**Kick-off: four-wheeled inspection robot**

Our customers run substations, cable tunnels and chemical plants. They want the daily round of gauges, hot joints and leaks done without sending people in. We need a four-wheeled robot that drives a taught route by itself. It has a camera head that sees in visible light and in infrared, and it samples the air. We plan 60 a year.

**Where it goes**
- Through an 800 mm doorway, driving straight. No longer than 1.1 m. Pipes cross at 850 mm.
- It turns round, without skidding, in a bay 3 m wide.
- Slopes of 20 degrees, fully loaded. Steps of 100 mm.
- At least 1.3 m/s on the flat.
- Outdoors all year: IP65, -25 to +60 °C.

**What it carries**
- 100 kg beyond its own mass, for equipment added later.
- The robot itself stays under 150 kg, for our van ramps.
- People will lean on it: 300 N on any outer edge.

**What it sees**
- The head looks all round without ever unwinding, and from 40 degrees down to 75 degrees up.

**Energy**
- 48 V, to suit our fleet chargers.
- 10 hours on a charge at an average of 170 W.
- It recharges unattended, at a station that we'll design along with it.

**Safety**
- It halts short of people and obstacles, and stops if its front touches something.
- It stays put on the steepest slope when power fails, yet can be pushed away when dead.

**Service**
- One technician reaches battery, fuses and drives with hand tools.

**Cost**
- 35,000 EUR a robot, sensors included.
- 30,000 EUR for all tooling together.

Processes and suppliers are open.

# The design

**What the round asks of the machine**

I design for 120 kg empty and 220 kg loaded, so 540 N on each wheel.
- Slope: 220 × 9.81 × sin 20° = 738 N, or 35 N m a wheel at a radius of 187 mm. Rolling drag makes it about 36.
- Shock: three times the loaded wheel force, 1.6 kN.
- Energy: 170 W × 10 h = 1.7 kWh.

**1. Wheels: 374 mm, airless**

A 100 mm step leaves 87 mm from its edge up to the axle, so the rear wheels can still push the front ones up. With a 250 mm wheel only 25 mm remain, and the push does almost nothing. Loaded, with a grip of 0.7, a front wheel needs (1,079 N × 0.166 m - 755 N × 0.087 m) / 2 = 57 N m, and a rear wheel 0.7 × 540 N × 0.187 m = 71 N m to push. The tyres are solid rubber with 24 through holes, so they can't puncture.

**2. All four wheels steer**

- Skid steering is cheapest, but the brief wants a turn without skidding. It also works the drives hard: on the spot and loaded, each tyre scrubs sideways and must drive with 0.7 × 540 N × 270 / 390 = 262 N. That is 49 N m, just above the motors' 47 rated.
- Steering the front pair alone, with the locks that fit beside this hull, needs a circle of nearly 5 m.
- Steering front and rear against each other brings it to about 2.6 m.

The locks are 25 degrees, but the front wheels toe in only 13 before they near the bumper. On the spot the robot can therefore only skid, just above rated torque. I accept that for a wide hull.

**3. Drive and steering sit at the wheel**

Motors in the hull would need jointed shafts across the steering axis, and seals for them. Instead each knuckle holds a 1.25 N m motor, a 40:1 planetary reducer and a brake.

| | Needed | Given |
|---|---|---|
| Wheel, slope | 36 N m | 47 rated |
| Wheel, step | 71 N m | 105 peak |
| Holding without power | 35 N m | 1.2 × 40 = 48 |
| Steering, 0.7 × 540 N × 56 mm | 21 N m | 28 rated, 57 peak |

At 3,100 rpm the wheel turns at 77.5 rpm, or 1.52 m/s.

A flat 100:1 strain wave reducer stands on each steering axis. Its crossed roller bearing carries the wheel. The lower kingpin bearing slides, so the two don't fight over length. Set screws stop the knuckle 2 degrees past each lock.

**4. Springs, so that four wheels stay down**

A rigid frame stands on three wheels on rough ground and loses a quarter of its drive. Two wishbones and a coil-over strut give each wheel 27 mm up and 15 mm down. The rate at the wheel is 17 N/mm, so 100 kg sinks the body 245 / 17 = 14 mm and leaves 13 mm of bump. The charging station must allow for that sag.

**5. A trough for the battery, a lid that lifts off**

The tub is a 3 mm steel hat section. The 48 V, 40 Ah battery lies in its trough, low between the wheels, and the servo drives stand on its wings. A folded saddle arches over the battery and carries deck, head and side boxes. It is S355, because 980 N spread over its top gives 223 MPa at the cable hole, too close to the 235 of mild steel. Two rails on the deck, close to the saddle's walls, have M8 threads for a rack.

Hatches would each need a seal. Here the whole upper body comes off with eight screws. Two pins guide it down, and one floating connector takes all its leads.

**6. A head that holds itself**

Pan and tilt have a drive each, of one design: stepper, belt, and a worm on a 50-tooth wheel. The worm's lead angle is 4.8 degrees, so it locks without a brake. A plain belt drive would sag when power fails. Cameras of about 3 kg, 20 mm out of balance, ask 0.6 N m of the 4 rated. A clutch slips at 8 N m, before a push on the head breaks teeth. An 18-way slip ring lets the head pan without end.

The pan spindle has a neck that lifts the head by 150 mm. Without it the cameras would stand 134 mm over the lidar's top, and to see 40 degrees down past it they need 341 mm × tan 40° = 286 mm at its rounded edge, where the neck gives 285. A tilting camera housing would also pass 1.6 mm above the cowl and could trap a finger; on the neck it passes 152 mm above. A push of 300 N at the cameras puts 300 × (228 + 26) / 26 = 2.9 kN on the upper pan bearing, which stands 6.5. A disc on the spindle keeps rain off the pan seal.

**7. Bumper and lidar**

The lidar slows the robot to 0.3 m/s near anything and halts it short. The bumper is a feeler with 18 mm of travel. Its guide bushes stand 142 mm apart, so a hit at the bar's end, 194 mm out, jams only above a friction of 142 / (2 × 194) = 0.37. The lined bushes stay well below that.

**8. Sixty a year, 30,000 EUR of tooling**

Ten kinds of plastic piece at perhaps 15,000 EUR a mould would cost five times the budget. So they are printed, and the tooling money is left for tyres, rims, bumper sleeves, gaskets and the camera housings' extrusion die.

**How the pieces are made**
- Tub, saddle, brackets, boxes, shell: laser-cut and folded. S355 gets inside radii of about two thicknesses.
- Cowl, pods, ducts, end plates: printed in PA12, with walls of about 3 mm and melted-in inserts.
- Rims: sand-cast A356 with 2 degrees of draft, then turned. The tyre is cured onto the rim.
- Knuckles, uprights, wishbones, head block, deck rails: milled or turned 6061-T6. The upright's two bearing seats are bored in one set-up, so they line up.
- Shafts: stainless 303, but 42CrMo4 for the wheel hubs and C45 for the worms. On the rotors the stainless steel leaves the encoder magnets their field.
- Bought: motors, reducers, brakes, bearings, dampers, worm wheels, slip ring, sensors, electronics.

**Cables**
- A 9 mm cable to each wheel and a 6.5 mm one to each steering motor plug in under the wings and hang in loops for steering and springing.
- Leads that run the length of the tub are clipped beside the electronics shelf.
- Camera leads rise through the pan spindle and leave through the hollow tilt shaft.

**Order of assembly**
1. Weld the bulkheads to the tub. Fit bumper guide and connectors.
2. Build each corner: bracket, wishbones, upright with knuckle and drives, strut.
3. Fit end plates and bumper.
4. Put in battery, shelf, drives and looms, and test.
5. Build the upper body and the head on the bench.
6. Lower the upper body over its pins and put in eight screws from below.
7. Bolt on the wheels and zero the steering.

For service, take out the same eight screws. Four more under the saddle free the head, once the docking plug is off and the head's leads are unplugged from it.

**Check against the brief**
- Doorway 800 mm: met, 678 mm over the antennas. On full lock the tyres reach about 765. The new bumper will be as wide, which leaves 17 mm a side, so driving through must be tested.
- Length 1.1 m: met, 917 mm straight and about 940 on full lock. A new bumper some 70 mm deep makes it 470 + 70 + 470 = 1,010 mm, to be checked when it's chosen.
- Height 850 mm: met at rest with level cameras, 837 mm. Tilted ones reach 876, so the controller holds them level where the taught route passes under pipes. The 13 mm left are less than the springs' rebound: 837 + 15 = 852 mm, a miss. The dampers' rebound must be shortened, or the sunshades, which stand 6 mm above the housings, lowered.
- Turning in 3 m: met, about 2.6 m. Square corners on the new bumper would make it about 2.9: they lie 540 mm ahead and 270 / tan 13° - 225 + 383 = 1,327 mm beside the turning centre. They must be rounded back, and the turn tested.
- Slope: met on torque, 36 of 47 N m, and holding, 35 of 48. Step: torque suffices, grip to be tested.
- Speed: met, 1.52 m/s against 1.3.
- 10 hours: met on paper, 1,920 Wh / 170 W = 11.3 h when new. Aged to 80% it lasts 9.0 h, so it needs a larger battery or an earlier change. Cold running to be tested.
- 48 V: met. Unattended charging: two contacts in the tail, to be tested with the station.
- IP65 and -25 to +60 °C: to be tested.
- 100 kg extra: to be tested in strength, missed in room. The springs carry it by calculation, and so does the saddle at rest: the deck rails rest close to its walls, which is easier on it than a load spread over its top. In a threefold shock that spread load would give 3 × 223 = 669 MPa, above the 355 of S355, so the path through rails and walls must be calculated for it. The whole path needs a proof load. A rack is screwed to the rails' four M8 threads, beside the turret. Cowl and antennas leave only 57 mm between them there, so room for the equipment must still be found.
- Leaning, 300 N: to be tested.
- Mass under 150 kg: met on paper. The pieces add up to nearer 130 kg than the 120 I design for, so it must be weighed.
- Head: met in travel, endless pan, 45 degrees down and 90 up. Met in sight straight ahead, 40 degrees down, where the cameras look past the lidar. Missed by 1 mm over the lidar itself, some 20 degrees aside, and half the picture lies lower still: the lidar must sit lower or further back. Missed to the sides: the satellite antennas block the line of sight beyond about 35 degrees down, as their far rims, 324 mm away, are 75 + 150 = 225 mm lower and need 324 mm × tan 40° = 272 mm. The antennas must sit 50 mm lower. That leaves 22 mm of pod under them for bolt and lead, so the pods have to be redrawn.
- Seeing and sampling: to be tested. A zoom camera, a thermal camera and a fan-fed gas sensor on each side are fitted.
- Taught route: to be tested. Lidar, satellite receiver and inertial unit serve it.
- Halting short: to be tested. The lidar acts through the computer, not the safety relay, and neither lidar nor computer is specified as safety-rated. The risk to people must be assessed first, and a safety scanner wired to the relay if that calls for it.
- Stopping at a touch: missed in the tyres' tracks and in turns. The bar covers only the middle 388 mm, and its sleeves stand 3 mm ahead of the straight tyres, so it is no guard against a wall. A fixed pressure-sensitive foam bumper must replace it, as wide as the tyres on full lock and wholly ahead of them, with 18 mm of give, to be tested at -25 °C too. A sliding bar of that width would jam from a friction of 142 / (2 × 383) = 0.19.
- Pushing when dead: to be tested. 24 V at a tail socket frees the brakes, but the push must turn the reducers backward. The release lead that comes with the robot has a hold-to-release button, as the loaded robot pulls with 738 N on the slope: let go, and the brakes close.
- Service by one technician: missed. The screws are easy, but the upper body comes off with up to 100 kg of equipment on it. It must be weighed, and needs lifting eyes and a hand winch on a stand. Slings straight up from the deck rails would run into the cameras, so eyes and slings have to be worked out together with the rack.
- Cost: not costed, neither the robot's 35,000 EUR nor the tooling's 30,000. Both need suppliers' prices before release. Printed and folded parts, one drive design for both head axes and four alike corners serve it.

The model that follows doesn't have the new bumper, the lower antennas, the moved lidar, the headroom in rebound, the lifting gear or the room for equipment yet. These six hold up its release.

design.py (build123d, millimetres) builds the pieces and their assembly, and ends with product, the parts list, where each made piece names the folder of its shop programs. Its other words: bodies: what moves as one, the first standing still; joins: how the copies of a body hold; joints: a tree, each at 0 in the pose drawn; stops: copies that meet at the end of a range; loops: pins that close a linkage; couples: gears, screws, belts and cables; followers: pushed along until they touch; rolls: how it runs on the floor; springs: their two ends; cables: drawn only; order: each copy with the way it comes from, and how far; show: about six seconds of the product at work; along: threaded on before the wire is fixed; carries: the load of its use; yearly: how many are made in a year; spec: the ratings, loads, sizes and flows of such a product; drives: what moves each axis; tools: tool points with their payload. Part 1 of 7:

FILE: design.py
"""Four-wheeled inspection robot: four sprung, steered and driven corners, and a pan and tilt camera head.

The nose points to -y, the robot's left side is +x, and the origin lies on the floor midway between the wheels.
"""
import math
from functools import cache

from build123d import *


# ---------------------------------------------------------------- threads and fits
PITCH = {3: 0.5, 4: 0.7, 5: 0.8, 6: 1, 8: 1.25}
TAP_DRILL = {3: 2.5, 4: 3.3, 5: 4.2, 6: 5, 8: 6.8}
CLEAR = {3: 3.4, 4: 4.5, 5: 5.5, 6: 6.6, 8: 9}
CLINCH = {4: (5.4, 7.9, 2), 5: (6.35, 8.7, 2), 6: (8.7, 11, 4)}  # hole, body, height
LEAD_IN = 0.5
SLIP = 0.04  # comes off a spigot
TIGHT = 0.04  # goes onto a pressed spigot
SNUG, FINE = 0.01, 0.005  # go onto a journal, and onto one of 10 or less: k5
GRIP = 0.015  # comes off the seat of an outer ring
EASE = 0.01  # goes onto the seat of an outer ring that slides: G6
BOND = 0.05  # glue line on a diameter
PRINT_WALL = 3
PLAY = 0.1  # beside a turning eye
FOLD_PLAY = 0.3  # beside a folded cheek
TAPE, TAPE_GAP = 3, 2  # sponge tape, free and fitted
GASKET, GASKET_GAP = 1, 0.8  # rubber sheet, free and fitted
PLUG_SQUEEZE = 2.4  # on the diameter of a sealing grommet
SOCKET = {3: 2.5, 4: 3, 5: 4, 6: 5, 8: 6}
CAP_HEAD = {3: 5.5, 4: 7, 5: 8.5, 6: 10, 8: 13}  # ISO 4762
BUTTON_HEAD = {3: 5.7, 4: 7.6, 5: 9.5, 6: 10.5, 8: 14}  # ISO 7380
SUNK_HEAD = {3: 6.72, 4: 8.96, 5: 11.2, 6: 13.44, 8: 17.92}  # ISO 10642
BORE_CLIPS = {47: (49.5, 1.75, 4.4), 37: (39, 1.5, 3.7)}  # DIN 472: groove, thickness, width
SHAFT_CLIP, WHEEL_CLIP = (23.9, 1.2, 3), (30.3, 1.5, 3.6)  # DIN 471, for shafts of 25 and 32
SEAL_W, MAGNET_D, MAGNET_H, SENSOR_D, SENSOR_T = 7, 6, 3, 22, 2
BEARINGS = {"7005": (25, 47, 12), "6005": (25, 47, 12), "6805": (25, 37, 7), "6800": (10, 19, 5), "688": (8, 16, 5)}
BEARING_SPRINGS = {"6800": (15.3, 18.6, 0.25, 1), "688": (12.8, 15.6, 0.2, 0.9)}  # wave washers behind an outer ring: bore, outside, strip, fitted height

# ---------------------------------------------------------------- axes
WHEELBASE = 540
WHEEL_X = 281  # the wheel's middle plane
AXLE_Z = 187
KING_X = 225  # steering axis
ARM_LENGTH = 132
ARM_DROOP = 11  # degrees below level, at ride height
LOWER_EYE, UPPER_EYE = -63, 58  # outer wishbone pivots, from the axle
PIVOT_X = KING_X - ARM_LENGTH * math.cos(math.radians(ARM_DROOP))
LOWER_PIVOT_Z, UPPER_PIVOT_Z = (AXLE_Z + eye + ARM_LENGTH * math.sin(math.radians(ARM_DROOP)) for eye in (LOWER_EYE, UPPER_EYE))
TILT_Y, TILT_Z = 9, 783

# ---------------------------------------------------------------- wheel (z outward from its middle plane)
TYRE_D, TYRE_HALF, TYRE_CROWN, TYRE_SHOULDER = 2 * AXLE_Z, 35, 6, 9
TYRE_HOLES, TYRE_HOLE_D, TYRE_HOLE_PCD = 24, 29, 308
RIM_D, RIM_SEAT_D, RIM_SEAT_HALF, RIM_MOUTH_D, RIM_BARREL_D, RIM_FLARE, RIM_BLEND = 274, 246, 29, 246, 231, 10, 12
DISC_D, DISC_BACK, DISC_SEAT, DISC_FACE, DISC_BORE = 132, -5, 5, 15, 50
SPOKES, SPOKE_W, SPOKE_FACE, SPOKE_ANGLE, SPOKE_FILLET = 3, 46, 11, -12, 12
CAST_DRAFT, CAST_FILLET = 2, 3
WHEEL_SCREW_PCD, WHEEL_SPOT_D, WHEEL_SPOT = 100, 16, 2
CAP_D, CAP_TOP_D, CAP_H, CAP_SPIGOT = 74, 66, 12, 5

# ---------------------------------------------------------------- wheel drive (same z as the wheel)
FLANGE_D, FLANGE_BACK, HUB_SPIGOT, SEAL_LAND_D = 120, -3, 4, 30
NOSE_Z, NOSE_D, NOSE_END, DRIVE_D, DRIVE_START = -4, 62, -22, 88, -33
WHEEL_BEARING_Z = (-13, -25, -37)  # faces of the pair
HUB_NUT, HUB_PITCH = (25, 38, 7), 1.5  # KM5
HUB_THREAD_END, HUB_END, HUB_END_D, HUB_FLATS = -45, -63, 20, 14
GEAR_D, GEAR_FACE, KNUCKLE_END, GEAR_END, GEAR_SPIGOT = 62, -45, -81, -87, 1.5
CARRIER_D, SUN_D, SUN_Z, ROTOR_SHAFT_Z, ROTOR_FLAT = 36, 15, -67, (-70, -146), 4
KNUCKLE_FLAT, KNUCKLE_BLANK_D, KNUCKLE_ROOF, KING_SEAT_D = 42, 96, 36.5, 34
OUTPUT_PCD, OUTPUT_PILOT_D, OUTPUT_PILOT, OUTPUT_THREAD, OUTPUT_RING = 24, 14, 3, 12, (37, 2)  # the steering reducer's flange, and its O-ring
OUTPUT_DOWEL, OUTPUT_DOWEL_AT = (5, 10), (0, 14)  # ISO 2338 m6; the output screws draw it into the flange's H7 hole
OUTPUT_DOWEL_SEAT = OUTPUT_DOWEL[0] - 0.02  # H7: a press fit in the knuckle's roof
DRIVE_SCREW_PCD = 79
WHEEL_MOTOR = dict(od=70, gap=51, bore=40, stack=18, ends=5, rim=2)
WHEEL_STACK_Z, CAN_FLOOR, CAN_END, CAN_BACK = -113, -120, -124, -126
BRAKE_D, BRAKE_L, BRAKE_PCD, BRAKE_SUNK = 56, 18, 48, 4
COVER_D, COVER_BORE, COVER_FLANGE, COVER_FLOOR, COVER_END = 70, 62, 4, -150, -153
LEAD_Y, LEAD_SLOT, LEAD_D, GROMMET_Z, GROMMET_HOLE, GROMMET_SEAT, COVER_HOLE = 30.7, (12, 5), 2.2, -139, 12, 42, 14
LOBE_W, LOBE_WALL, LOBE_FILLET, CHANNEL_W, CHANNEL_R, CHANNEL_END = 26, 2, 5.5, 18, 4.5, -147  # the motor's leads pass the brake in a lobe of the cover
WHEEL_CABLE_D, STEER_CABLE_D = 9, 6.5  # screened hybrid cables with phases of 1.5 and 0.5 mm2
OUTLET_TURN = 60  # both motors are turned by one screw, so that their cables leave toward the robot's middle
WHEEL_RATIO = 40

# ---------------------------------------------------------------- upright and steering drive (z up from the axle)
UPRIGHT_T, UPRIGHT_HALF, PILLAR_HALF, PILLAR_Z = 28, 61, 71, 22
LOWER_LAND, UPPER_LAND = 18, 12  # the ring stays narrow so far from each pivot, for the drooping wishbones
WINDOW_HALF, WINDOW_Z, WINDOW_R = 59, 47, 40
UPRIGHT_TOP, UPRIGHT_FOOT, HEAD_BOSS_D, HEAD_FILLET, FOOT_BOSS_D, UPRIGHT_FILLET = 69, -74, 90, 8.5, 48, 11
KING_BEARING_Z, KING_FLOAT, KING_COLLAR_D, KING_COLLAR, KING_SPIGOT, KING_PULLER = -62, 0.5, 36.5, 4, 10.5, 12
KING_NECK_D, KING_SEAL_W, KING_CAP_H = 28, 6, 7
STEER_LOCK, FRONT_TOE_IN = 25, 13  # hull and bumper leave the tyres no more room, so on the spot it turns by skidding
STEER_OVERRUN, LOCK_SCREW_X, LOCK_SCREW_L, LOCK_SCREW_TIP = 2, -7, 30, 6.4  # the drive meets a set screw so many degrees past each lock
WAVE_D, WAVE_FLANGE_D, WAVE_FLANGE_Z, WAVE_OUTPUT_D, WAVE_PCD = 70, 88, 74, 46, 79  # size 20
WAVE_INPUT_D, WAVE_INPUT_Z, WAVE_ROOF, STEER_SHAFT_Z, STEER_FLAT = 30, 58, 68, (60, 109), 3.5
STEER_MOTOR = dict(od=60, gap=43, bore=33, stack=10, ends=4.5, rim=1.8)
STEER_STACK_Z, STEER_CAN_D, STEER_CAN_FLANGE, STEER_CAN_ROOF, STEER_CAN_TOP = 81, 65, 4, 97, 103
STEER_CAP_D, STEER_CAP_H, STEER_CAP_PCD, STEER_CAP_BORE, STEER_CAP_ROOM, STEER_LEAD_X, STEER_LEAD_HOLE = 54, 11, 46, 38, 9, -14, 7
LEAD_GROOVE, LEAD_GROOVE_END, LEAD_GUARD = 3, -24.5, (17, 42, 0.5)  # the leads lie in a groove of the roof, behind a disc
STEER_RATIO = 100

# ---------------------------------------------------------------- wishbones, strut and corner bracket
ARM_T, LEG_W, ARM_FILLET, ARM_HEEL_R, ARM_TIP_R = 20, 15, 8, 3, 8
LEG_INSIDE, LEG_FLARE = 72, (40, 60)  # the lower legs pass the drive as it steers
BUSH_D, BUSH_FLANGE, PIVOT_D, PIVOT_THREAD, PIVOT_SHORT, PIVOT_LONG = 12, 1, 10, 13, 10, 16  # shoulder screws, and how far they stand out
ARM_SEAT, UPRIGHT_SEAT, STRUT_SEATED = 10, 9, 14  # each shoulder lies so deep in a reamed seat, which takes its bending
BOSS_D, BOSS_SPIGOT_D, BOSS_L = 20, 16, 32  # welded into a cheek, for the strut's top
EYE_Y = (UPRIGHT_HALF + BUSH_FLANGE + PLAY, UPRIGHT_HALF + PIVOT_LONG - 2 * PLAY)
BRACKET_T, BRACKET_BEND, BRACKET_HALF, BRACKET_TOP, BRACKET_EAR, BRACKET_PIN_D = 5, 9.5, 95, 309, 13, 6
BRACKET_SCREW_ROWS, BRACKET_PIN_Y, BRACKET_PIN_Z = [(68, 190), (54, 292)], 50, 240
ARM_HALF = BRACKET_HALF - BRACKET_T - BUSH_FLANGE - FOLD_PLAY
STRUT_ON_ARM, STRUT_TOP, STRUT_EYE_W = 72, (140, BRACKET_TOP - BRACKET_EAR), PIVOT_LONG - 2 * PLAY
BUMP, REBOUND = 12, 7  # degrees of the wishbones: 27 mm up and 15 mm down
STRUT_FOOT, FOOT_AT_BUMP, FOOT_AT_REBOUND = ((PIVOT_X + STRUT_ON_ARM * math.cos(droop), LOWER_PIVOT_Z - STRUT_ON_ARM * math.sin(droop))
                                             for droop in (math.radians(ARM_DROOP + swing) for swing in (0, -BUMP, REBOUND)))
STRUT_LENGTH = math.dist(STRUT_FOOT, STRUT_TOP)
STRUT_STROKE = [math.dist(foot, STRUT_TOP) - STRUT_LENGTH for foot in (FOOT_AT_BUMP, FOOT_AT_REBOUND)]
STRUT_LEAN = [math.degrees(math.atan2(STRUT_TOP[1] - z, STRUT_TOP[0] - x)) for x, z in (STRUT_FOOT, FOOT_AT_BUMP, FOOT_AT_REBOUND)]
STRUT_SWING = [STRUT_LEAN[1] - STRUT_LEAN[0] - BUMP, STRUT_LEAN[2] - STRUT_LEAN[0] + REBOUND]  # on its wishbone
STRUT_Y = BRACKET_HALF + PIVOT_LONG / 2
STRUT_TUBE_D, STRUT_TUBE_END, STRUT_BORE, STRUT_ROD_D, STRUT_PISTON, STRUT_SEAT_D, STRUT_SEAT, STRUT_RING = 22, 105, 17, 8, (70, 78), 38, 46, 8
STRUT_THREAD_D, STRUT_THREAD = 24, (24, 60)  # M24x1: the ring passes over eye and tube
SPRING_D, SPRING_WIRE, SPRING_COILS, SPRING_FITTED, SPRING_FREE = 37, 6, 7.5, 90, 98.5  # 59 N/mm, 17 N/mm at the wheel

# ---------------------------------------------------------------- tub and hull
TUB_T, TUB_HALF, TUB_CHINE, BELLY_Z, WING_Z, WING_HALF, TUB_END = 3, 72, 12, 157, 316, 165, 372
FLOOR_Z = WING_Z + TUB_T
SHELL_T, DECK_Z, DECK_HALF, CREASE_Z, CREASE_HALF, CHIN_HALF = 2, 423, 162, 373, 199, 170
BULKHEAD_T, BULKHEAD_FOOT, MASK_LAND, MASK_T = 4, 82, 7, 12
SILL_IN, SILL_RISE, EDGE_SEAL_W, END_SEAL_W, END_SEAL_T, END_SEAL_GAP = 157, 14, 7, 10, 5, 3.5
END_Y = TUB_END + BULKHEAD_T
HOOP_T, HOOP_BAR, HOOP_LEG, HOOP_X, HOOP_Y = 8, 12, 14, 146, 322  # a driver passes between wishbone and drive
SEAL_WASHERS = {4: (4.1, 8, 1), 5: (5.2, 10, 1), 6: (6.2, 11, 1)}
SHELL_END = END_Y + MASK_LAND - 0.7
BAR_TOP, BAR_TOP_HALF, BAR_FOOT, BAR_FOOT_HALF, BAR_NOTCH, BAR_NOTCH_HALF, BAR_STEP_HALF = 419, 158, 376, 189, 392, 101, 114
LENS_T, LENS_RECESS, STRIP_Z, STRIP_SIZE = 3, 2, 405, (286, 12, 5)
BAR_R, BAR_GAP, BAR_TAPE_W, BAR_TAPE_T = 3.5, 0.6, 5, 1  # the acrylic bar sits on foam tape, and grows in its aluminium mask
MASK_SCREWS = [(side * x, z) for x, z in ((140, 340), (50, 365)) for side in (-1, 1)]
PLATE_T, PLATE_TOP, PLATE_TOP_HALF, PLATE_CORNER, PLATE_HALF, PLATE_FOOT_HALF = 17, 383, 85, 367, 105, 90
PLATE_LIP_Z, PLATE_LIP = 171, 3
DRAIN_W, DRAIN_GAP = 16, 4
PLATE_SCREWS = [(side * 56, z) for z in (173, 306) for side in (-1, 1)]
TAIL_SONARS, TAIL_SWITCH, TAIL_SOCKET, TAIL_CONTACTS = [(-38, 238), (38, 238)], (-27, 282), (27, 282), [(-24, 194), (24, 194)]
TAIL_RESET, TAIL_RELEASE, RELEASE_D = (0, 238), (58, 264), 12
CONTACT_WASHER, CONTACT_RING = (6.4, 18, 1.6), (20, 2)  # ISO 7093, and an O-ring
CONTACT_NECK_D, CONTACT_FLATS, CONTACT_NUT, CONTACT_SPRING = 12, 10, (6, 10, 5.2), (6.1, 11.8, 1.6)  # ISO 4032 and DIN 127
LUG_PALM, LUG_BARREL, LUG_RISE = (6.4, 10, 1.7), (3.8, 5.5, 10), 11
SONAR_D, PANEL_D, PANEL_HOLE, CONTACT_D, CONTACT_H, CONTACT_STUD, WHIP_D = 18, 22, 22.3, 30, 4, 22, 12
SONAR_COLLAR, PANEL_COLLAR, RELEASE_COLLAR, WHIP_FOOT = 24, 29, 17, 28  # each stands on a flat gasket
VENT_AT, VENT_D = (107, 0), 12
# Four drop sensors under the belly look down into the tyres' tracks, 0.45 m beyond the axles
DROP_AT, DROP_SPLAY, DROP_PITCH, DROP_SENSOR, DROP_SENSOR_HOLES = (28, 300), 30, 17, (31, 20, 11), [(-12.7, -4), (12.7, -4)]
DROP_T, DROP_FOOT, DROP_LEG, DROP_SETBACK, DROP_STUDS, DROP_LEAD_X = 2, 22, 14, 5, [(-9, 13), (9, 13)], 26.5
# A motor's connector under the wing: place, thread, barrel, how far its plug hangs down and reaches along, and how many degrees it points outward
WHEEL_PORT = dict(at=(112, 160), thread=20, barrel=26, drop=24, reach=68, splay=0)
STEER_PORT = dict(at=(144, 85), thread=16, barrel=20, drop=19, reach=52, splay=15)
WHEEL_LOOP, STEER_SAG = (170, 248), (182, 88, 276)  # where their cables hang: x, distance from the axle, height
PORT_TAIL = 10
SADDLE_T, SADDLE_BEND, SADDLE_HALF, SADDLE_W, SADDLE_FOOT = 3, 6, 150, 134, 32
SADDLE_SCREWS = [(x, y) for x in (-130, 130) for y in (-45, 45)]
GUIDE_PINS, GUIDE_PIN_D, GUIDE_PIN_L, GUIDE_PIN_TAPER, GUIDE_PIN_TIP, GUIDE_PIN_SPIGOT = [(128, 0), (-128, 0)], 10, 34, 10, 3, 8
GUIDE_HOLE, GUIDE_SLOT = 10.4, 13  # in the saddle's feet, which ride on the pins for 10 mm before the docking plug enters
DECK_CABLE_HOLE, DECK_SEAL_L, DECK_LEADS = 24, 7, [(0, -5.5, 4), (-5.5, 0, 4), (5.5, 0, 4), (0, 6, 3)]  # x, y, diameter
SADDLE_UNDER = DECK_Z - SHELL_T - SADDLE_T

# ---------------------------------------------------------------- bumper
BUMPER_Y, BUMPER_Z, BUMPER_D, BUMPER_HALF = -437, 218, 36, 194
SLEEVE_D, SLEEVE_L, SLEEVE_R, SLEEVE_PITCH = 46, 72, 4, 140
ROD_X, ROD_D, ROD_STOP_D, ROD_COLLAR_D, ROD_COLLAR, ROD_SEAT, ROD_SPIGOT = 48, 12, 15, 22, 6, 14, 16
BUMPER_TRAVEL, BUMPER_SPRING_D, BUMPER_SPRING_WIRE, BUMPER_SPRING_COILS, BUMPER_SPRING_FREE = 18, 20, 1.8, 7, 52
BUMPER_SPRING_Y = (BUMPER_Y + ROD_SEAT + ROD_COLLAR, -END_Y)
GUIDE_SIZE, GUIDE_SCREW_X, YOKE_T, YOKE_TOP = (130, 160, 28), 30, 4, 26  # long enough to slide when the bar is struck at one end
GUIDE_END, GUIDE_RAIL, GUIDE_BUSH, ROD_RING, ROD_RING_SEAT = 24, 5, (14, 15), (11.5, 2), (15.3, 2.7)
YOKE_Y = GUIDE_SIZE[1] - TUB_END
SWITCH_X, SWITCH_SCREW, SWITCH_SIZE, SWITCH_SETBACK, PLUNGER_TRAVEL = 13, 6, (22, 16, 8), 10, 1.5

# ---------------------------------------------------------------- side boxes and shoulder pods
BOX_IN, BOX_OUT, BOX_HALF, BOX_FOOT, BOX_TOP, BOX_T, SKIN_T = 200, 331, 65, 301, 421, 3, 2
BOX_ARM_HALF, BOX_ARM_Z, BOX_ARM_BORE, BOX_ARM_THREAD = 30, (345, 400), 24, 15
BOX_LEADS, PLUG_L, COLLAR_W = [(5, 376), (-5, 376), (0, 367)], 10, 30  # antenna, lamp and gas sensor
BOX_SCREWS = [(y, z) for y in (-21, 21) for z in (354, 391)]
SKIN_SCREWS = [(318, -42), (318, 42)]
DUCT_X, DUCT_HALF, DUCT_STEP, DUCT_FOOT, DUCT_BACK, DUCT_IN = (212, 311), 57, 281, 227, 8, 250
DUCT_SCREWS = [(x, y) for x in (222, 302) for y in (20, 47)]
GAS_SIZE, GAS_Z = (80, 28, 30), 326
BOX_BEND = 6  # inside the frame's folds
RIB_Y, RIB_WINDOW, RIB_NOTCH = 57, 76, BOX_BEND + 1
FAN_SIDE, FAN_T, FAN_HOLES, FAN_BORE, FAN_HUB, FAN_BLADES = 40, 10, 32, 37.4, 21, 7
FAN_AT, FAN_Z = ((DUCT_IN + DUCT_X[1]) / 2, (DUCT_BACK - DUCT_HALF) / 2), DUCT_STEP + PRINT_WALL
POD_X = 266
POD_SECTION = [(206, 508), (279, 508), (331, 470), (331, 449), (311, 436), (222, 436), (206, 459)]
POD_FRONT, POD_BACK, POD_RAKE, BEZEL_T, BEZEL_W, POD_LEDGE, POD_R = -116, 80, 8, 6, 8, 11, 10
NECK_SIZE, NECK_BORE = (86, 86, 436 - BOX_TOP), 34
POD_SCREWS = [(POD_X + x, y) for x in (-22, 22) for y in (-26, 26)]
LAMP_AT, LAMP_SIZE, LENS_GAP = (258, 468), (64, 36, 24), 0.18
LAMP_BACK = POD_FRONT + BEZEL_T + 2 + LAMP_SIZE[2]
LAMP_FINS, LAMP_FIN_L, LAMP_HOLES, LAMP_SCREW_SUNK = 8, 16, [(-16, 8), (16, 8)], 4.5
GNSS_D, GNSS_WAIST, GNSS_TOP, GNSS_UNDER, GNSS_CONE_D, GNSS_FOOT_D = 146, 45, 65, 32, 76, 27  # heights above the pod
GNSS_THREAD = 15.875  # 5/8-11 UNC
GNSS_PORT_Z, GNSS_PORT_Y, GNSS_RECESS_D, GNSS_PORT_D, GNSS_PORT_L = 17, -16, 14, 6.35, 8  # SMA, 1/4-36 UNS
GNSS_LEAD_Y, SMA_NUT, SMA_BODY, SMA_GRIP, SMA_TAIL = -32, 8, 6, 4, 11  # an angled plug, over a grommet in the pod's roof
GNSS_SCREW_PCD, GNSS_SCREW_D, GNSS_VENT_TURN, GNSS_VENT_D = 72, 7, 50, 4

# ---------------------------------------------------------------- deck fittings and turret
LIDAR_Y, LIDAR_D, LIDAR_H, LIDAR_BAND, PLINTH_T = -302, 103, 72, (13, 59), 4
LIDAR_THREAD, LIDAR_PINS, LIDAR_LEAD = 6.35, 44.45, (0, 30)  # 1/4-20 UNC and two pins
LIDAR_RING, RING_GROOVE = (78, 2), (2.8, 1.5)
LIDAR_SOCKET, LIDAR_PLUG_DROP, LIDAR_PLUG_REACH = (12, 14), 27, 34  # M12
WHIP_X, WHIP_Y, WHIP_TOP, WHIP_CONE = 130, 308, 733, 112
STOP_Y = 216
RAIL_X, RAIL_L, RAIL_T, RACK_POINTS = (94, 158), 124, 16, [(149, -50), (149, 50)]  # a rack's screws stand over the saddle's walls, clear of the cowl
RAIL_SCREWS = [(x, y) for x in (111, -111) for y in (-45, 45)]  # from below, past the saddle's feet
COWL_TOP, HORN_Y, COWL_BACK, HORN_TIP, HORN_FOOT = 544, -210, 165, 4, 459
HORN_IN, HORN_OUT, HORN_SIDE, HORN_HEM = (60, HORN_Y, 502), (95, HORN_Y, 500), (100, HORN_Y, 495), (101, HORN_Y, 473)
SLOT_END, SHOULDER, SHOULDER_SIDE = (42, -73, COWL_TOP), (119, -35, COWL_TOP), (126, -33, 537)
FLANK_TOP, FLANK_HEM, BACK_TOP, BACK_HEM = (127, 52, COWL_TOP), (136, 48, 485), (100, 92, COWL_TOP), (112, COWL_BACK, 490)
COWL_FACETS = [(HORN_IN, SLOT_END, SHOULDER), (HORN_OUT, HORN_SIDE, SHOULDER), (HORN_SIDE, HORN_HEM, SHOULDER_SIDE),
               (SHOULDER_SIDE, FLANK_TOP, FLANK_HEM), (FLANK_TOP, FLANK_HEM, BACK_HEM), (BACK_TOP, BACK_HEM, (0, *BACK_HEM[1:]))]
CORE_HALF, CORE_FRONT, CORE_BACK, CORE_R, CORE_BAND_Z, CORE_BAND, CORE_SEAM_Y = 88, -104, 140, 20, 448, 4, -35
CORE_SCREWS, CORE_LUG = [(x, y) for x in (-75, 75) for y in (-20, 20)], 8
CORE_FEET = [(x, y) for x in (-86, 86) for y in (-76, 112)]
COWL_SCREWS = [(x, y) for x in (-58, 58) for y in (-37, 37)]  # from below, through the pan base's flange

# ---------------------------------------------------------------- head
BASE_SIDE, BASE_TOP, BASE_FLANGE, BASE_FLANGE_T, POST_H, POST_XY = 94, 570, 128, 12, 100, 55
BASE_R, BASE_SEAL_W = 6, 4
BASE_Z = DECK_Z + POST_H
POSTS = [(x, y) for x in (-POST_XY, POST_XY) for y in (-POST_XY, POST_XY)]
PAN_BEARING_Z = (BASE_Z, 549)
NECK_D, NECK_Z, NECK_PILOT_D, NECK_HOLES = 78, (721, 729), 36, (50, 28)  # so high that the cameras see 40 degrees down over the lidar
SHED_Z = (571, 575)  # a disc of the spindle that keeps rain off the pan seal
SHAFT_D, SHAFT_BORE, SPINDLE_END = 25, 14, 486
SHAFT_FIT = SHAFT_D - 0.03
CLUTCH_D, CLUTCH_W, CLUTCH_TORQUE = 30, 8, 8  # a tolerance ring in each worm wheel slips before a push on the head breaks teeth
CLUTCH_SEAT_D, CLUTCH_COLLAR_D, CLUTCH_END, CLUTCH_Z, CLUTCH_SCREW_Z, SHAFT_FLAT, SHAFT_FLAT_W = 32, 36, 13, -1.5, -8.5, 11.5, 6
BLOCK_HALF, BLOCK_Y, BLOCK_TOP, BLOCK_FLOOR, BLOCK_CHEEK, BLOCK_WALL, BLOCK_R, LID_T = 62, (-32, 132), 827, 8, 18, 6, 10, 4
BLOCK_H = BLOCK_TOP - LID_T - GASKET_GAP - NECK_Z[1]
LID_SCREWS = [(x, y) for x in (-53, 53) for y in (-22, 50, 122)]
TILT_BEARING_X, TILT_SHAFT_HALF, TILT_WORM_X, TILT_RING_X, TILT_PORT_X, TILT_PORT_D = 46, 89, 21, -32, -8, GROMMET_HOLE
TILT_RANGE, TILT_OVERRUN, STOP_PIN, STOP_PIN_R, STOP_PIN_SUNK, STOP_GROOVE = (-45, 90), 2, (6, 20), 25, 9, (6.6, 4.5)
CAMERA_X, CAMERA_SIDE, CAMERA_L, CAMERA_WALL, CAMERA_HUB, CAMERA_R, CAMERA_RIM = 117, 96, 136, 4, 12, 5, 5
FACE_SIDE, FACE_T, FACE_SCREW, WINDOW_D, SPOT_D, SPOTS = 92, 4, 41, 46, 14, [(-27, 33), (27, 33)]
CAMERA_SEAT_X = CAMERA_X - CAMERA_SIDE / 2
CAMERA_SEAT_D, CAMERA_PITCH, CAMERA_NUT, CAMERA_WASHER = 20, 1, (20, 32, 6), (20, 28, 2)  # a KM4 nut clamps each housing on a DIN 988 ring
CAMERA_KEY, KEY_SUNK, KEYWAY, KEY_X = (3, 3, 10), 1.8, 1.4, 74.1  # DIN 6885 A, small for the hollow shaft; both keys lie in line
ZOOM_SIZE, ZOOM_LENS, THERMAL_SIZE, THERMAL_LENS, SLED_SIZE = (50, 80, 58), (44, 36), (40, 46, 40), (40, 40), (24, 96)
SHADE_T, SHADE_GAP, SHADE_OUT, SHADE_DROP, SHADE_L = 2, 4, 55, 33, 152
SHADE_SCREWS, SLED_SCREWS = [(0, -56), (0, 56)], [(0, -40), (0, 40)]

# ---------------------------------------------------------------- worm drive of pan and tilt (y along the worm)
MODULE, WHEEL_TEETH, PRESSURE_ANGLE, WORM_CENTRES, WORM_L, WORM_TAPER, BACKLASH = 1, 50, 20, 31, 22, 3, 0.04
WORM_LEAD = math.pi * MODULE
WHEEL_PD = WHEEL_TEETH * MODULE
WORM_PD = 2 * WORM_CENTRES - WHEEL_PD
WORM_WHEEL_D, WORM_WHEEL_W, WORM_HUB_D, WORM_HUB_END = 53, 8, 40, 9
WORM_HEIGHT, WORM_BEARING_Y, WORM_END, SHIM_T = 14.5, 21, 49, 0.5
CARRIER_BASE, CARRIER_TOP, CARRIER_POST, CARRIER_X, CARRIER_PLATE = 6, 11, 8, (-11, 15, 22), (52, 57)
CARRIER_SCREWS, KEEPER_SCREWS, KEEPER_T = [(18, -15), (18, 15), (-50, 24)], [(-7, -10), (10, 7)], 2
WORM_SHIM = (13, 16, 0.2)  # chosen for 0.02 of end play
BELT_L, BELT_ANGLE, BELT_W, BELT_Y, PULLEY_TEETH = 128, 17, 6, 44.5, (16, 30)  # GT2
PULLEY_HUB, PULLEY_FACE, PULLEY_SCREW_Z = 7, 7, -8
BELT_RUN = (BELT_L - sum(PULLEY_TEETH)) / 2
BELT_CENTRES = BELT_RUN - ((PULLEY_TEETH[1] - PULLEY_TEETH[0]) / math.pi) ** 2 / (2 * BELT_RUN)
STEPPER_AT = (-BELT_CENTRES * math.cos(math.radians(BELT_ANGLE)), BELT_CENTRES * math.sin(math.radians(BELT_ANGLE)))
STEPPER_SIDE, STEPPER_L, STEPPER_HOLES, STEPPER_PILOT = 42, 54, 31, 22  # NEMA 17
BELT_TAKE_UP = 0.9  # the motor slides in its holes to tension the belt
PAN_WHEEL_Z = BASE_Z - WORM_HEIGHT
RING_D, RING_W, READER_REACH, READER_SCREW = 41, 8, 46, 12
PAN_RING_Z = PAN_WHEEL_Z - CLUTCH_END - RING_W / 2
CLUTCH_BACK = SHAFT_CLIP[1] - WORM_HEIGHT  # where a clutch hub lies on its shaft's circlip
SLIP_Z, SLIP_D, SLIP_FLANGE_D, SLIP_PCD, SLIP_L, SLIP_STUB, SLIP_BRACKET_W, SLIP_BRACKET_T = 468, 22, 44, 35, 24, 10, 52, 3
HOSE_BORE, HOSE_Z = 10, (SLIP_Z + 3, SPINDLE_END + 8)  # a length of hose turns the slip ring's rotor, and gives where the two are out of line
SLIP_BRACKET_SCREWS = [(58, -18), (58, 18)]

# ---------------------------------------------------------------- battery and electronics
BATTERY_SIZE, TERMINAL_BOX, TERMINAL_Z = (128, 360, 212), (100, 24, 44), 218
BATTERY_POLES, CHARGE_INLETS = [(29, 192), (-29, 192)], [(-27, 250), (-8, 226), (8, 226)]
BATTERY_DATA, GRIP_SIZE, GRIP_Z = (0, 192), (96, 26, 20), 346
BATTERY_SCREWS = [(x, y) for x in (-45, 45) for y in (-150, 150)]
TRAY_T, TRAY_SIZE, TRAY_Y = 6, (200, 156), 288
TRAY_SCREWS = [(x, y) for x in (-90, 90) for y in (-68, 68)]
TRAY_Z = FLOOR_Z + TRAY_T
SHELF_T, SHELF_HALF, SHELF_FOOT, SHELF_L, SHELF_Z = 4, 74, 96, 356, 380
SHELF_SCREWS = [(x, y) for x in (-88, 88) for y in (-150, 150)]
LOOM_D, LOOM_Z, LOOM_CLIPS = 20, 351, (-50, 50)  # all that runs past the saddle is clipped to the shelf's walls, inboard of the saddle's feet
CLIP_W, CLIP_T, CLIP_SCREW, CLIP_END = 12, 1.4, 18, 24
LOOM_X = SHELF_HALF + CLIP_T + LOOM_D / 2
BOARD_SIZE, BOARD_Y, BOARD_HOLES, BOARD_STANDOFF = (132, 88, 1.6), -124, (124, 80), 8
BOARD_PLUGS = [(x, y) for y in (-36, 36) for x in range(-48, 49, 12)]
# A boxed unit: the size of its case, its sockets, and the places (x, y, z, turn) of its copies. Its foot has a screw at each end.
UNITS = {"Servo drive": ((104, 52, 34), 8, [(x, y, FLOOR_Z, 90) for x in (128, -128) for y in (-244, 244)]),
         "Computer": ((146, 110, 50), 6, [(0, -TRAY_Y - 10, TRAY_Z, 0)]),
         "Contactor": ((72, 40, 44), 7, [(-50, TRAY_Y - 42, TRAY_Z, 0)]),
         "Main fuse": ((56, 24, 26), 4, [(42, TRAY_Y - 31, TRAY_Z, 0)]),
         "Precharge relay": ((44, 24, 22), 3, [(52, TRAY_Y - 60, TRAY_Z, 0)]),
         "Converter": ((66, 44, 30), 4, [(-52, TRAY_Y + 6, TRAY_Z, 0), (52, TRAY_Y + 6, TRAY_Z, 0)]),
         "Safety relay": ((132, 36, 24), 11, [(0, TRAY_Y + 54, TRAY_Z, 0)]),
         "Inertial unit": ((36, 36, 14), 1, [(0, 80, SHELF_Z, 90)]),
         "Satellite receiver": ((96, 44, 20), 3, [(-42, 114, SHELF_Z, -90)]),
         "Radio router": ((104, 48, 20), 5, [(44, 114, SHELF_Z, 90)])}
FRONT_UNITS, REAR_UNITS = ["Computer"], ["Contactor", "Main fuse", "Precharge relay", "Converter", "Safety relay"]
SHELF_UNITS, SIDE_PLUGGED = ["Inertial unit", "Satellite receiver", "Radio router"], ["Satellite receiver", "Radio router"]
UNIT_EAR, UNIT_FOOT, UNIT_SOCKET, SIDE_PLUG = 6, 3, (9, 11, 3), (13, 25)  # plugs on a side face stand out over the wing
# Every lead of the upper body ends in one docking connector, which mates as the body is lowered.
# Its plug floats 2 mm each way on four spacers. Springs hold it home with 100 N, and give 4 mm up and 2 mm down, so that it never props the saddle.
DOCK_SOCKET, DOCK_PLUG, DOCK_NOSE, DOCK_STEP, DOCK_OUTLETS = (80, 52, 20), (72, 40, 14), (60, 28, 12), (108, 26, 8), 9
DOCK_FLANGE, DOCK_WELL, DOCK_FLOAT, DOCK_SPACER, DOCK_WASHER = (124, 54, 4), (28, 22, 20), 2, (4.3, 8, 20), (4.3, 16, 1.2)
DOCK_SPRING_D, DOCK_SPRING_WIRE, DOCK_SPRING_COILS, DOCK_SPRING_FREE, DOCK_SPRING_SEAT = 16, 1.4, 3, 22, 1
DOCK_Z = SHELF_Z + DOCK_SOCKET[2]
DOCK_SPRING_Z = DOCK_Z + DOCK_FLANGE[2] - DOCK_SPRING_SEAT
DOCK_SCREWS, DOCK_STUDS = [(-46, 0), (46, 0)], [(x, y) for x in (-52, 52) for y in (-17, 17)]

# ================================================================ drawing aids
UP = (Align.CENTER, Align.CENTER, Align.MIN)
DOWN = (Align.CENTER, Align.CENTER, Align.MAX)
CENTRE = [(0, 0)]


def level(z):
    return Plane.XY.offset(z)


def under(z):
    """Looks down; its second axis is -y."""
    return Plane((0, 0, z), (1, 0, 0), (0, 0, -1))


def front(y):
    """Looks to -y; its axes are x and z."""
    return Plane.XZ.offset(-y)


def back(y):
    """Looks to +y; its axes are -x and z."""
    return Plane((0, y, 0), (-1, 0, 0), (0, 1, 0))


def beside(x, side=1):
    """Looks to +x with axes y and z, or for side -1 to -x with axes -y and z."""
    return Plane((x, 0, 0), (0, side, 0), (side, 0, 0))


def circle_of(pcd, count, start=0):
    return [(pcd / 2 * math.cos(a), pcd / 2 * math.sin(a)) for a in (math.radians(start + 360 * k / count) for k in range(count))]


def grid(width, length):
    return [(u * width / 2, v * length / 2) for u in (-1, 1) for v in (-1, 1)]


def flipped(spots):
    return [(u, -v) for u, v in spots]


def both_sides(half):
    """A symmetric outline from its +x half."""
    return [*half, *[(-x, *rest) for x, *rest in reversed(half)]]


def on(plane, spots=CENTRE):
    return [plane.location * Pos(u, v) for u, v in spots]


def outline(corners, plane=Plane.XY):
    """A face through corners (u, v), or (u, v, radius) where they are rounded."""
    with BuildSketch(plane) as shape:
        Polygon(*[corner[:2] for corner in corners], align=None)
        for u, v, radius in (corner for corner in corners if len(corner) == 3):
            fillet(shape.vertices().sort_by_distance((u, v, 0))[0], radius)
    face = shape.sketch.face()
    return face if face.normal_at().dot(plane.z_dir) > 0 else -face


def half_section(*corners):
    """What a turned piece is revolved from: corners (diameter, z), or (diameter, z, chamfer)."""
    points = [Vector(corner[0] / 2, corner[1]) for corner in corners]
    path = []
    for k, (point, corner) in enumerate(zip(points, corners)):
        neighbours = (points[k - 1], points[(k + 1) % len(points)])
        path += [point + (other - point).normalized() * corner[2] for other in neighbours] if len(corner) == 3 else [point]
    return outline([(point.X, point.Y) for point in path], Plane.XZ)


def inset(points, distance, closed=True):
    """The line that runs at a distance to the left of the given one."""
    points = [Vector(*point[:2]) for point in points]
    ways = [(b - a).normalized() for a, b in zip(points, points[1:] + points[:1])]
    lefts = [Vector(-way.Y, way.X) for way in ways]
    pairs = [(lefts[k - 1], lefts[k]) for k in range(len(points))]
    if not closed:
        pairs[0], pairs[-1] = (lefts[0], lefts[0]), (lefts[-2], lefts[-2])
    moved = [point + (a + b) * (distance / (1 + a.dot(b))) for point, (a, b) in zip(points, pairs)]
    return [(point.X, point.Y) for point in moved]


def folded(line, thickness, plane, radius=None):
    """The section of a folded sheet that lies to the left of a line. Inside radii are one thickness, if not given."""
    other, tight = inset(line, thickness, closed=False), radius or thickness
    lefts = [(b[0] - a[0]) * (c[1] - b[1]) > (b[1] - a[1]) * (c[0] - b[0]) for a, b, c in zip(line, line[1:], line[2:])]
    near = [(*point, tight + thickness * left) for point, left in zip(line[1:], lefts)]
    far = [(*point, tight + thickness * (not left)) for point, left in zip(other[1:], lefts)]
    return outline([line[0], *near, line[-1], other[-1], *reversed(far), other[0]], plane)


def slab(plane, u, v, radius=0):
    """A rectangle from u[0] to u[1] and from v[0] to v[1]."""
    return outline([(a, b, radius)[:3 if radius else 2] for a, b in ((u[0], v[0]), (u[1], v[0]), (u[1], v[1]), (u[0], v[1]))], plane)


def pad(plane, spots, diameter, height):
    with Locations(*on(plane, spots)):
        Cylinder(diameter / 2, height, align=UP)


def drill(plane, spots, diameter, depth):
    with Locations(*on(plane, spots)):
        Cylinder(diameter / 2, depth, align=DOWN, mode=Mode.SUBTRACT)


def sink(plane, spots, hole, mouth):
    with Locations(*on(plane, spots)):
        Cone(hole / 2, mouth / 2, (mouth - hole) / 2, align=DOWN, mode=Mode.SUBTRACT)


def seat(plane, spots, diameter, depth):
    """A bore with its lead-in."""
    drill(plane, spots, diameter, depth)
    sink(plane, spots, diameter, diameter + 2 * LEAD_IN)


def tap(plane, spots, size, depth):
    """A blind thread; its drill goes two pitches further."""
    drill(plane, spots, size, depth)
    drill(plane, spots, TAP_DRILL[size], depth + 2 * PITCH[size])


def pivot_seat(plane, spots, depth):
    """An ISO 7379 screw's shoulder lies in a reamed bore, with its thread beyond."""
    drill(plane, spots, PIVOT_D, depth)
    tap(plane.offset(-depth), spots, 8, PIVOT_THREAD + 2)


def countersunk(plane, spots, size, depth):
    """For an ISO 10642 screw."""
    drill(plane, spots, CLEAR[size], depth)
    sink(plane, spots, CLEAR[size], SUNK_HEAD[size])


def hexagon(z, width, height, mode=Mode.ADD):
    with BuildSketch(level(z)) as flats:
        RegularPolygon(width / 2, 6, major_radius=False)
    extrude(flats.sketch, height, mode=mode)


def tube(z, outside, inside):
    revolve(half_section((inside, z[0]), (outside, z[0]), (outside, z[1]), (inside, z[1])))


def ring_groove(ring):
    """What an O-ring's groove takes out of a face at z = 0."""
    with BuildPart() as groove:
        tube((-RING_GROOVE[1], 0), sum(ring) + RING_GROOVE[0], sum(ring) - RING_GROOVE[0])
    return groove.part


def flat(z, distance, side=1):
    """A flat on a shaft along z, on its +y or -y side."""
    extrude(slab(level(min(z)), (-SHAFT_D, SHAFT_D), sorted((side * distance, side * SHAFT_D))), max(z) - min(z), mode=Mode.SUBTRACT)


def frame(outside, inside, height):
    extrude(outside, height)
    extrude(inside, height, mode=Mode.SUBTRACT)


def keyed_bore(z, diameter, span):
    """A bore whose flats lie at y = span[0] and span[1]."""
    with BuildSketch(level(min(z))) as bore:
        Circle(diameter / 2)
        add(slab(Plane.XY, (-diameter, diameter), span), mode=Mode.INTERSECT)
    extrude(bore.sketch, max(z) - min(z), mode=Mode.SUBTRACT)


def across(size):
    return -size / 2, size / 2


def inner_ring_d(bearing):
    bore, outside, _ = BEARINGS[bearing]
    return round(bore + 0.32 * (outside - bore), 1)


def unit_places(name):
    return [Pos(x, y, z) * Rot(0, 0, turn) for x, y, z, turn in UNITS[name][2]]


def unit_sockets(length, count):
    return [((k + 0.5) * length / count - length / 2, 0) for k in range(count)]


def dock_outlets():
    return [(x, 10 - DOCK_SOCKET[1] / 2 - DOCK_STEP[1]) for x, _ in unit_sockets(DOCK_STEP[0], DOCK_OUTLETS)]


def unit_screws(name, origin=(0, 0)):
    """Where the feet of a boxed unit are screwed down."""
    feet = [place * Pos(end * (UNITS[name][0][0] / 2 + UNIT_EAR), 0) for place in unit_places(name) for end in (-1, 1)]
    return [(foot.position.X - origin[0], foot.position.Y - origin[1]) for foot in feet]


WHEEL_SCREWS = circle_of(WHEEL_SCREW_PCD, 4)
DRIVE_SCREWS = circle_of(DRIVE_SCREW_PCD, 6)
BRAKE_SCREWS = circle_of(BRAKE_PCD, 3, 30)
WAVE_SCREWS = circle_of(WAVE_PCD, 6)
STEER_CAP_SCREWS = circle_of(STEER_CAP_PCD, 2, 90)
OUTPUT_SCREWS = circle_of(OUTPUT_PCD, 6)
CLIP_SCREWS = [(y, LOOM_Z - CLIP_SCREW) for y in LOOM_CLIPS]
BRACKET_SCREWS = [(side * y, z) for side in (-1, 1) for y, z in BRACKET_SCREW_ROWS]
BRACKET_PINS = [(-BRACKET_PIN_Y, BRACKET_PIN_Z), (BRACKET_PIN_Y, BRACKET_PIN_Z)]
AXLES = (-WHEELBASE / 2, WHEELBASE / 2)
WHEEL_PORTS, STEER_PORTS = ([(side * port["at"][0], end * port["at"][1]) for side in (1, -1) for end in (-1, 1)] for port in (WHEEL_PORT, STEER_PORT))
DROP_BRACKETS = [Rot(0, 0, turn) * Pos(side * DROP_AT[0], -DROP_AT[1], BELLY_Z) * Rot(0, 0, side * DROP_SPLAY) for turn in (0, 180) for side in (1, -1)]
DROP_SEAT = Pos(0, 0, -DROP_LEG) * Rot(DROP_PITCH, 0, 0) * Pos(0, -DROP_SETBACK)  # where the sensor's back edge lies on its bracket
DROP_LEADS = [tuple((bracket * DROP_SEAT * Pos(-side * DROP_LEAD_X, -DROP_SENSOR[1] / 2, DROP_SENSOR[2] / 2)).position) for bracket, side in zip(DROP_BRACKETS, (1, -1, 1, -1))]
BELLY_STUDS = [tuple((bracket * Pos(*stud)).position)[:2] for bracket in DROP_BRACKETS for stud in DROP_STUDS]
FAN_SCREWS = grid(FAN_HOLES, FAN_HOLES)
LAMP_SCREWS = [(LAMP_AT[0] + x, LAMP_BACK - ahead) for x, ahead in LAMP_HOLES]
RODS = [(-ROD_X, BUMPER_Z), (ROD_X, BUMPER_Z)]
GUIDE_SCREWS = [(-GUIDE_SCREW_X, BUMPER_Z), (GUIDE_SCREW_X, BUMPER_Z)]
SWITCHES = [(x, GUIDE_SIZE[1] - SWITCH_SETBACK) for x in (-SWITCH_X, SWITCH_X)]
SWITCH_SCREWS = [(x + u, y) for x, y in SWITCHES for u in (-SWITCH_SCREW, SWITCH_SCREW)]
WHIPS = [(WHIP_X, WHIP_Y), (-WHIP_X, WHIP_Y)]
LIDAR_DOWELS = [(-LIDAR_PINS, 0), (LIDAR_PINS, 0)]
NECK_SCREWS = grid(*NECK_HOLES)
FACE_SCREWS = grid(2 * FACE_SCREW, 2 * FACE_SCREW)
STEPPER_SCREWS = [(STEPPER_AT[0] + u, STEPPER_AT[1] + v) for u, v in grid(STEPPER_HOLES, STEPPER_HOLES)]
READER_SCREWS = [(0, -READER_SCREW), (0, READER_SCREW)]
SLIP_SCREWS = circle_of(SLIP_PCD, 3)
BOARD_SCREWS = [(x, BOARD_Y + y) for x, y in grid(*BOARD_HOLES)]
HULL_SECTION = both_sides([(CHIN_HALF, WING_Z), (CREASE_HALF, CREASE_Z), (DECK_HALF, DECK_Z)])
LIGHT_BAR = both_sides([(BAR_NOTCH_HALF, BAR_NOTCH), (BAR_STEP_HALF, BAR_FOOT), (BAR_FOOT_HALF, BAR_FOOT), (BAR_TOP_HALF, BAR_TOP)])
PLATE_OUTLINE = both_sides([(PLATE_FOOT_HALF, BELLY_Z), (PLATE_HALF, WING_Z), (PLATE_HALF, PLATE_CORNER), (PLATE_TOP_HALF, PLATE_TOP)])
BULKHEAD_TOP = [(CHIN_HALF - SHELL_T - END_SEAL_GAP, WING_Z), (DECK_HALF - SHELL_T - END_SEAL_GAP, DECK_Z - SHELL_T - END_SEAL_GAP)]
TAIL_ROOM = (across(2 * (BULKHEAD_FOOT - PRINT_WALL)), (BELLY_Z + 5, WING_Z - 4))
PAN_CARRIER_SCREWS = [(-WORM_CENTRES - x, y) for x, y in CARRIER_SCREWS]
GAS_SCREWS = [(end * (GAS_SIZE[0] / 2 + UNIT_EAR), GAS_Z) for end in (-1, 1)]
TRAY_HOLES = [(x, y + end * TRAY_Y) for end in (-1, 1) for x, y in TRAY_SCREWS]
FLOOR_STUDS = [(SHELF_SCREWS, SHELF_T), (TRAY_HOLES, TRAY_T), (unit_screws("Servo drive"), UNIT_FOOT)]  # with what each clamps
HOOP_SCREWS = grid(2 * HOOP_X, 2 * HOOP_Y)
FRAME_NUTS = DUCT_SCREWS + flipped(DUCT_SCREWS) + SKIN_SCREWS

# ================================================================ wheel
def make_tyre():
    """Airless, with a ring of holes from wall to wall."""
    edge, lip, seat_r = TYRE_D / 2 - TYRE_CROWN, RIM_D / 2, RIM_SEAT_D / 2
    with BuildPart() as tyre:
        with BuildSketch(Plane.XZ) as section:
            with BuildLine():
                Polyline((edge, TYRE_HALF), (lip, TYRE_HALF), (lip, RIM_SEAT_HALF), (seat_r, RIM_SEAT_HALF),
                         (seat_r, -RIM_SEAT_HALF), (lip, -RIM_SEAT_HALF), (lip, -TYRE_HALF), (edge, -TYRE_HALF))
                ThreePointArc((edge, -TYRE_HALF), (TYRE_D / 2, 0), (edge, TYRE_HALF))
            make_face()
            fillet(section.vertices().group_by(Axis.X)[-1], TYRE_SHOULDER)
        revolve(axis=Axis.Z)
        drill(level(TYRE_HALF), circle_of(TYRE_HOLE_PCD, TYRE_HOLES), TYRE_HOLE_D, 2 * TYRE_HALF)
    return tyre.part


def rim_casting(outside):
    """Hub disc, spokes and barrel. outside: the section from the inboard mouth round to the outboard one, as (radius, z)."""
    draft, flare, waist = math.tan(math.radians(CAST_DRAFT)), TYRE_HALF - RIM_FLARE, RIM_BARREL_D / 2
    inboard = [(0, DISC_BACK), (waist, DISC_BACK, CAST_FILLET), (waist + (flare + DISC_BACK) * draft, -flare, RIM_FLARE), (RIM_MOUTH_D / 2, -TYRE_HALF, RIM_BLEND)]
    outboard = [(RIM_MOUTH_D / 2, TYRE_HALF, RIM_BLEND), (waist + (flare - DISC_BACK) * draft, flare, RIM_FLARE), (waist + (SPOKE_FACE - DISC_BACK) * draft, SPOKE_FACE, CAST_FILLET),
                (DISC_D / 2, SPOKE_FACE, 2), (DISC_D / 2 - 1, DISC_FACE, 1), (0, DISC_FACE)]
    with BuildSketch(level(DISC_BACK)) as windows:
        Circle(waist - CAST_FILLET - 0.5)
        Circle(DISC_D / 2 + CAST_FILLET, mode=Mode.SUBTRACT)
        with PolarLocations(RIM_D / 4, SPOKES, SPOKE_ANGLE):
            Rectangle(RIM_D / 2, SPOKE_W, mode=Mode.SUBTRACT)
        fillet(windows.vertices(), SPOKE_FILLET)
    with BuildPart() as casting:
        revolve(outline([*inboard, *outside, *outboard], Plane.XZ))
        extrude(windows.sketch, SPOKE_FACE - DISC_BACK, taper=-CAST_DRAFT, mode=Mode.SUBTRACT)
    return casting.part


def make_rim():
    lip, bed = RIM_D / 2, RIM_SEAT_D / 2
    with BuildPart() as rim:
        add(rim_casting([(lip, -TYRE_HALF), (lip, -RIM_SEAT_HALF), (bed, -RIM_SEAT_HALF), (bed, RIM_SEAT_HALF), (lip, RIM_SEAT_HALF), (lip, TYRE_HALF)]))
        drill(under(DISC_BACK), CENTRE, FLANGE_D + 2, DISC_SEAT - DISC_BACK)  # for the hub's flange
        seat(under(DISC_SEAT), CENTRE, DISC_BORE, DISC_FACE - DISC_SEAT)
        drill(level(DISC_FACE), WHEEL_SCREWS, CLEAR[8], DISC_FACE - DISC_SEAT)
        drill(level(DISC_FACE), WHEEL_SCREWS, WHEEL_SPOT_D, WHEEL_SPOT)
    return rim.part


def make_hub_cap():
    spigot = DISC_BORE + TIGHT
    with BuildPart() as cap:
        revolve(half_section((0, CAP_H), (CAP_TOP_D, CAP_H, 1), (CAP_D, 1), (CAP_D, 0), (spigot, 0), (spigot, -CAP_SPIGOT, LEAD_IN),
                             (DISC_BORE - 8, -CAP_SPIGOT), (DISC_BORE - 8, CAP_H - 4), (0, CAP_H - 4)))
    return cap.part


# ================================================================ hull
def make_hull_shell():
    """Deck and four facets, folded from one sheet."""
    chin, crease, deck = (Vector(*corner) for corner in HULL_SECTION[:3])
    window = []
    for far, z in ((chin, BOX_ARM_Z[0] - TAPE_GAP - 1), (deck, BOX_ARM_Z[1] + TAPE_GAP + 1)):
        edge = crease + (far - crease) * ((z - crease.Y) / (far.Y - crease.Y))
        square = Vector(far.Y - crease.Y, crease.X - far.X).normalized() * 10
        window += [edge + square, edge - square]
    with BuildPart() as shell:
        extrude(folded(HULL_SECTION, SHELL_T, Plane.XZ), SHELL_END, both=True)
        for side in (1, -1):  # the box arms come through the crease
            corners = [window[0], window[1], crease + Vector(20, 0), window[2], window[3]]
            extrude(outline([(side * corner.X, corner.Y) for corner in corners], Plane.XZ), BOX_ARM_HALF + TAPE_GAP, both=True, mode=Mode.SUBTRACT)
        deck_plane = level(DECK_Z)
        lidar = deck_plane.shift_origin((0, LIDAR_Y, DECK_Z))
        drill(lidar, CENTRE, CLEAR[6], SHELL_T)
        drill(lidar, LIDAR_DOWELS, CLEAR[4], SHELL_T)
        drill(lidar, [LIDAR_LEAD], 14, SHELL_T)
        drill(deck_plane, WHIPS, WHIP_D + 0.5, SHELL_T)
        drill(deck_plane, [(0, STOP_Y)], PANEL_HOLE, SHELL_T)
        drill(deck_plane, POSTS + CORE_SCREWS + RAIL_SCREWS, 7, SHELL_T)
        drill(deck_plane, CENTRE, DECK_CABLE_HOLE, SHELL_T)
    return shell.part


def x_at(line, z):
    (x0, z0), (x1, z1) = line
    return x0 + (x1 - x0) * (z - z0) / (z1 - z0)


def make_shell_rib():
    """Fills the crease at an end of the shell, so that the end seal has a flat to wedge on"""
    chin, crease, deck = inset(HULL_SECTION[:3], SHELL_T + BOND, closed=False)
    low, high = FLOOR_Z, BULKHEAD_TOP[1][1]
    corners = [(x_at(BULKHEAD_TOP, low) + END_SEAL_GAP, low), (x_at((chin, crease), low), low), (*crease, SHELL_T),
               (x_at((crease, deck), high), high), (x_at(BULKHEAD_TOP, high) + END_SEAL_GAP, high)]
    with BuildPart() as rib:
        extrude(outline(corners, Plane.XZ), END_SEAL_W / 2 - 0.5, both=True)
    return rib.part


def make_shell_sill():
    """Bonded inside the chin. It comes down flat on the wing's sealing tape"""
    chin, z = inset(HULL_SECTION[:3], SHELL_T + BOND, closed=False)[:2], FLOOR_Z + TAPE_GAP
    with BuildPart() as sill:
        extrude(folded([(SILL_IN, z), (x_at(chin, z), z), (x_at(chin, z + SILL_RISE), z + SILL_RISE)], SHELL_T, Plane.XZ), TUB_END - 0.5, both=True)
    return sill.part


def make_shell_hoop():
    """Bonded under an end of the deck and screwed down on the wings: it holds the shell on its end seal"""
    top, (inner, outer) = DECK_Z - SHELL_T, (HOOP_X + edge for edge in across(HOOP_LEG))
    with BuildPart() as hoop:
        extrude(outline([(outer, FLOOR_Z), (outer, top, 2), (-outer, top, 2), (-outer, FLOOR_Z), (-inner, FLOOR_Z), (-inner, top - HOOP_BAR, HOOP_BAR),
                         (inner, top - HOOP_BAR, HOOP_BAR), (inner, FLOOR_Z)], Plane.XZ), HOOP_T / 2, both=True)
        tap(under(FLOOR_Z), [(-HOOP_X, 0), (HOOP_X, 0)], 4, 11)
    return hoop.part


def make_mask():
    """Closes each end of the hull and holds its light bar. y = 0 lies on the bulkhead."""
    face, (length, height, depth) = front(-MASK_T), STRIP_SIZE
    with BuildPart() as mask:
        extrude(outline([(*corner, 2) for corner in HULL_SECTION], front(-MASK_LAND)), MASK_T - MASK_LAND)
        extrude(outline(both_sides([(*corner, 2) for corner in BULKHEAD_TOP]), front(0)), MASK_LAND)
        extrude(outline([(*corner, BAR_R) for corner in LIGHT_BAR], face), -LENS_RECESS - BAR_TAPE_T, mode=Mode.SUBTRACT)
        extrude(slab(face, (-length / 2 - 4, length / 2 + 4), (STRIP_Z - height / 2 - 1, STRIP_Z + height / 2 + 1), 3.5), -LENS_RECESS - depth - 1, mode=Mode.SUBTRACT)
        drill(back(0), [(0, STRIP_Z)], 8, MASK_T)
        tap(back(0), MASK_SCREWS, 5, 7.5)
    return mask.part


def bar_face(margin):
    return outline([(*corner, BAR_R) for corner in inset(LIGHT_BAR, margin)], front(0))


def make_light_bar():
    with BuildPart() as lens:
        extrude(bar_face(BAR_GAP), LENS_T)
    return lens.part
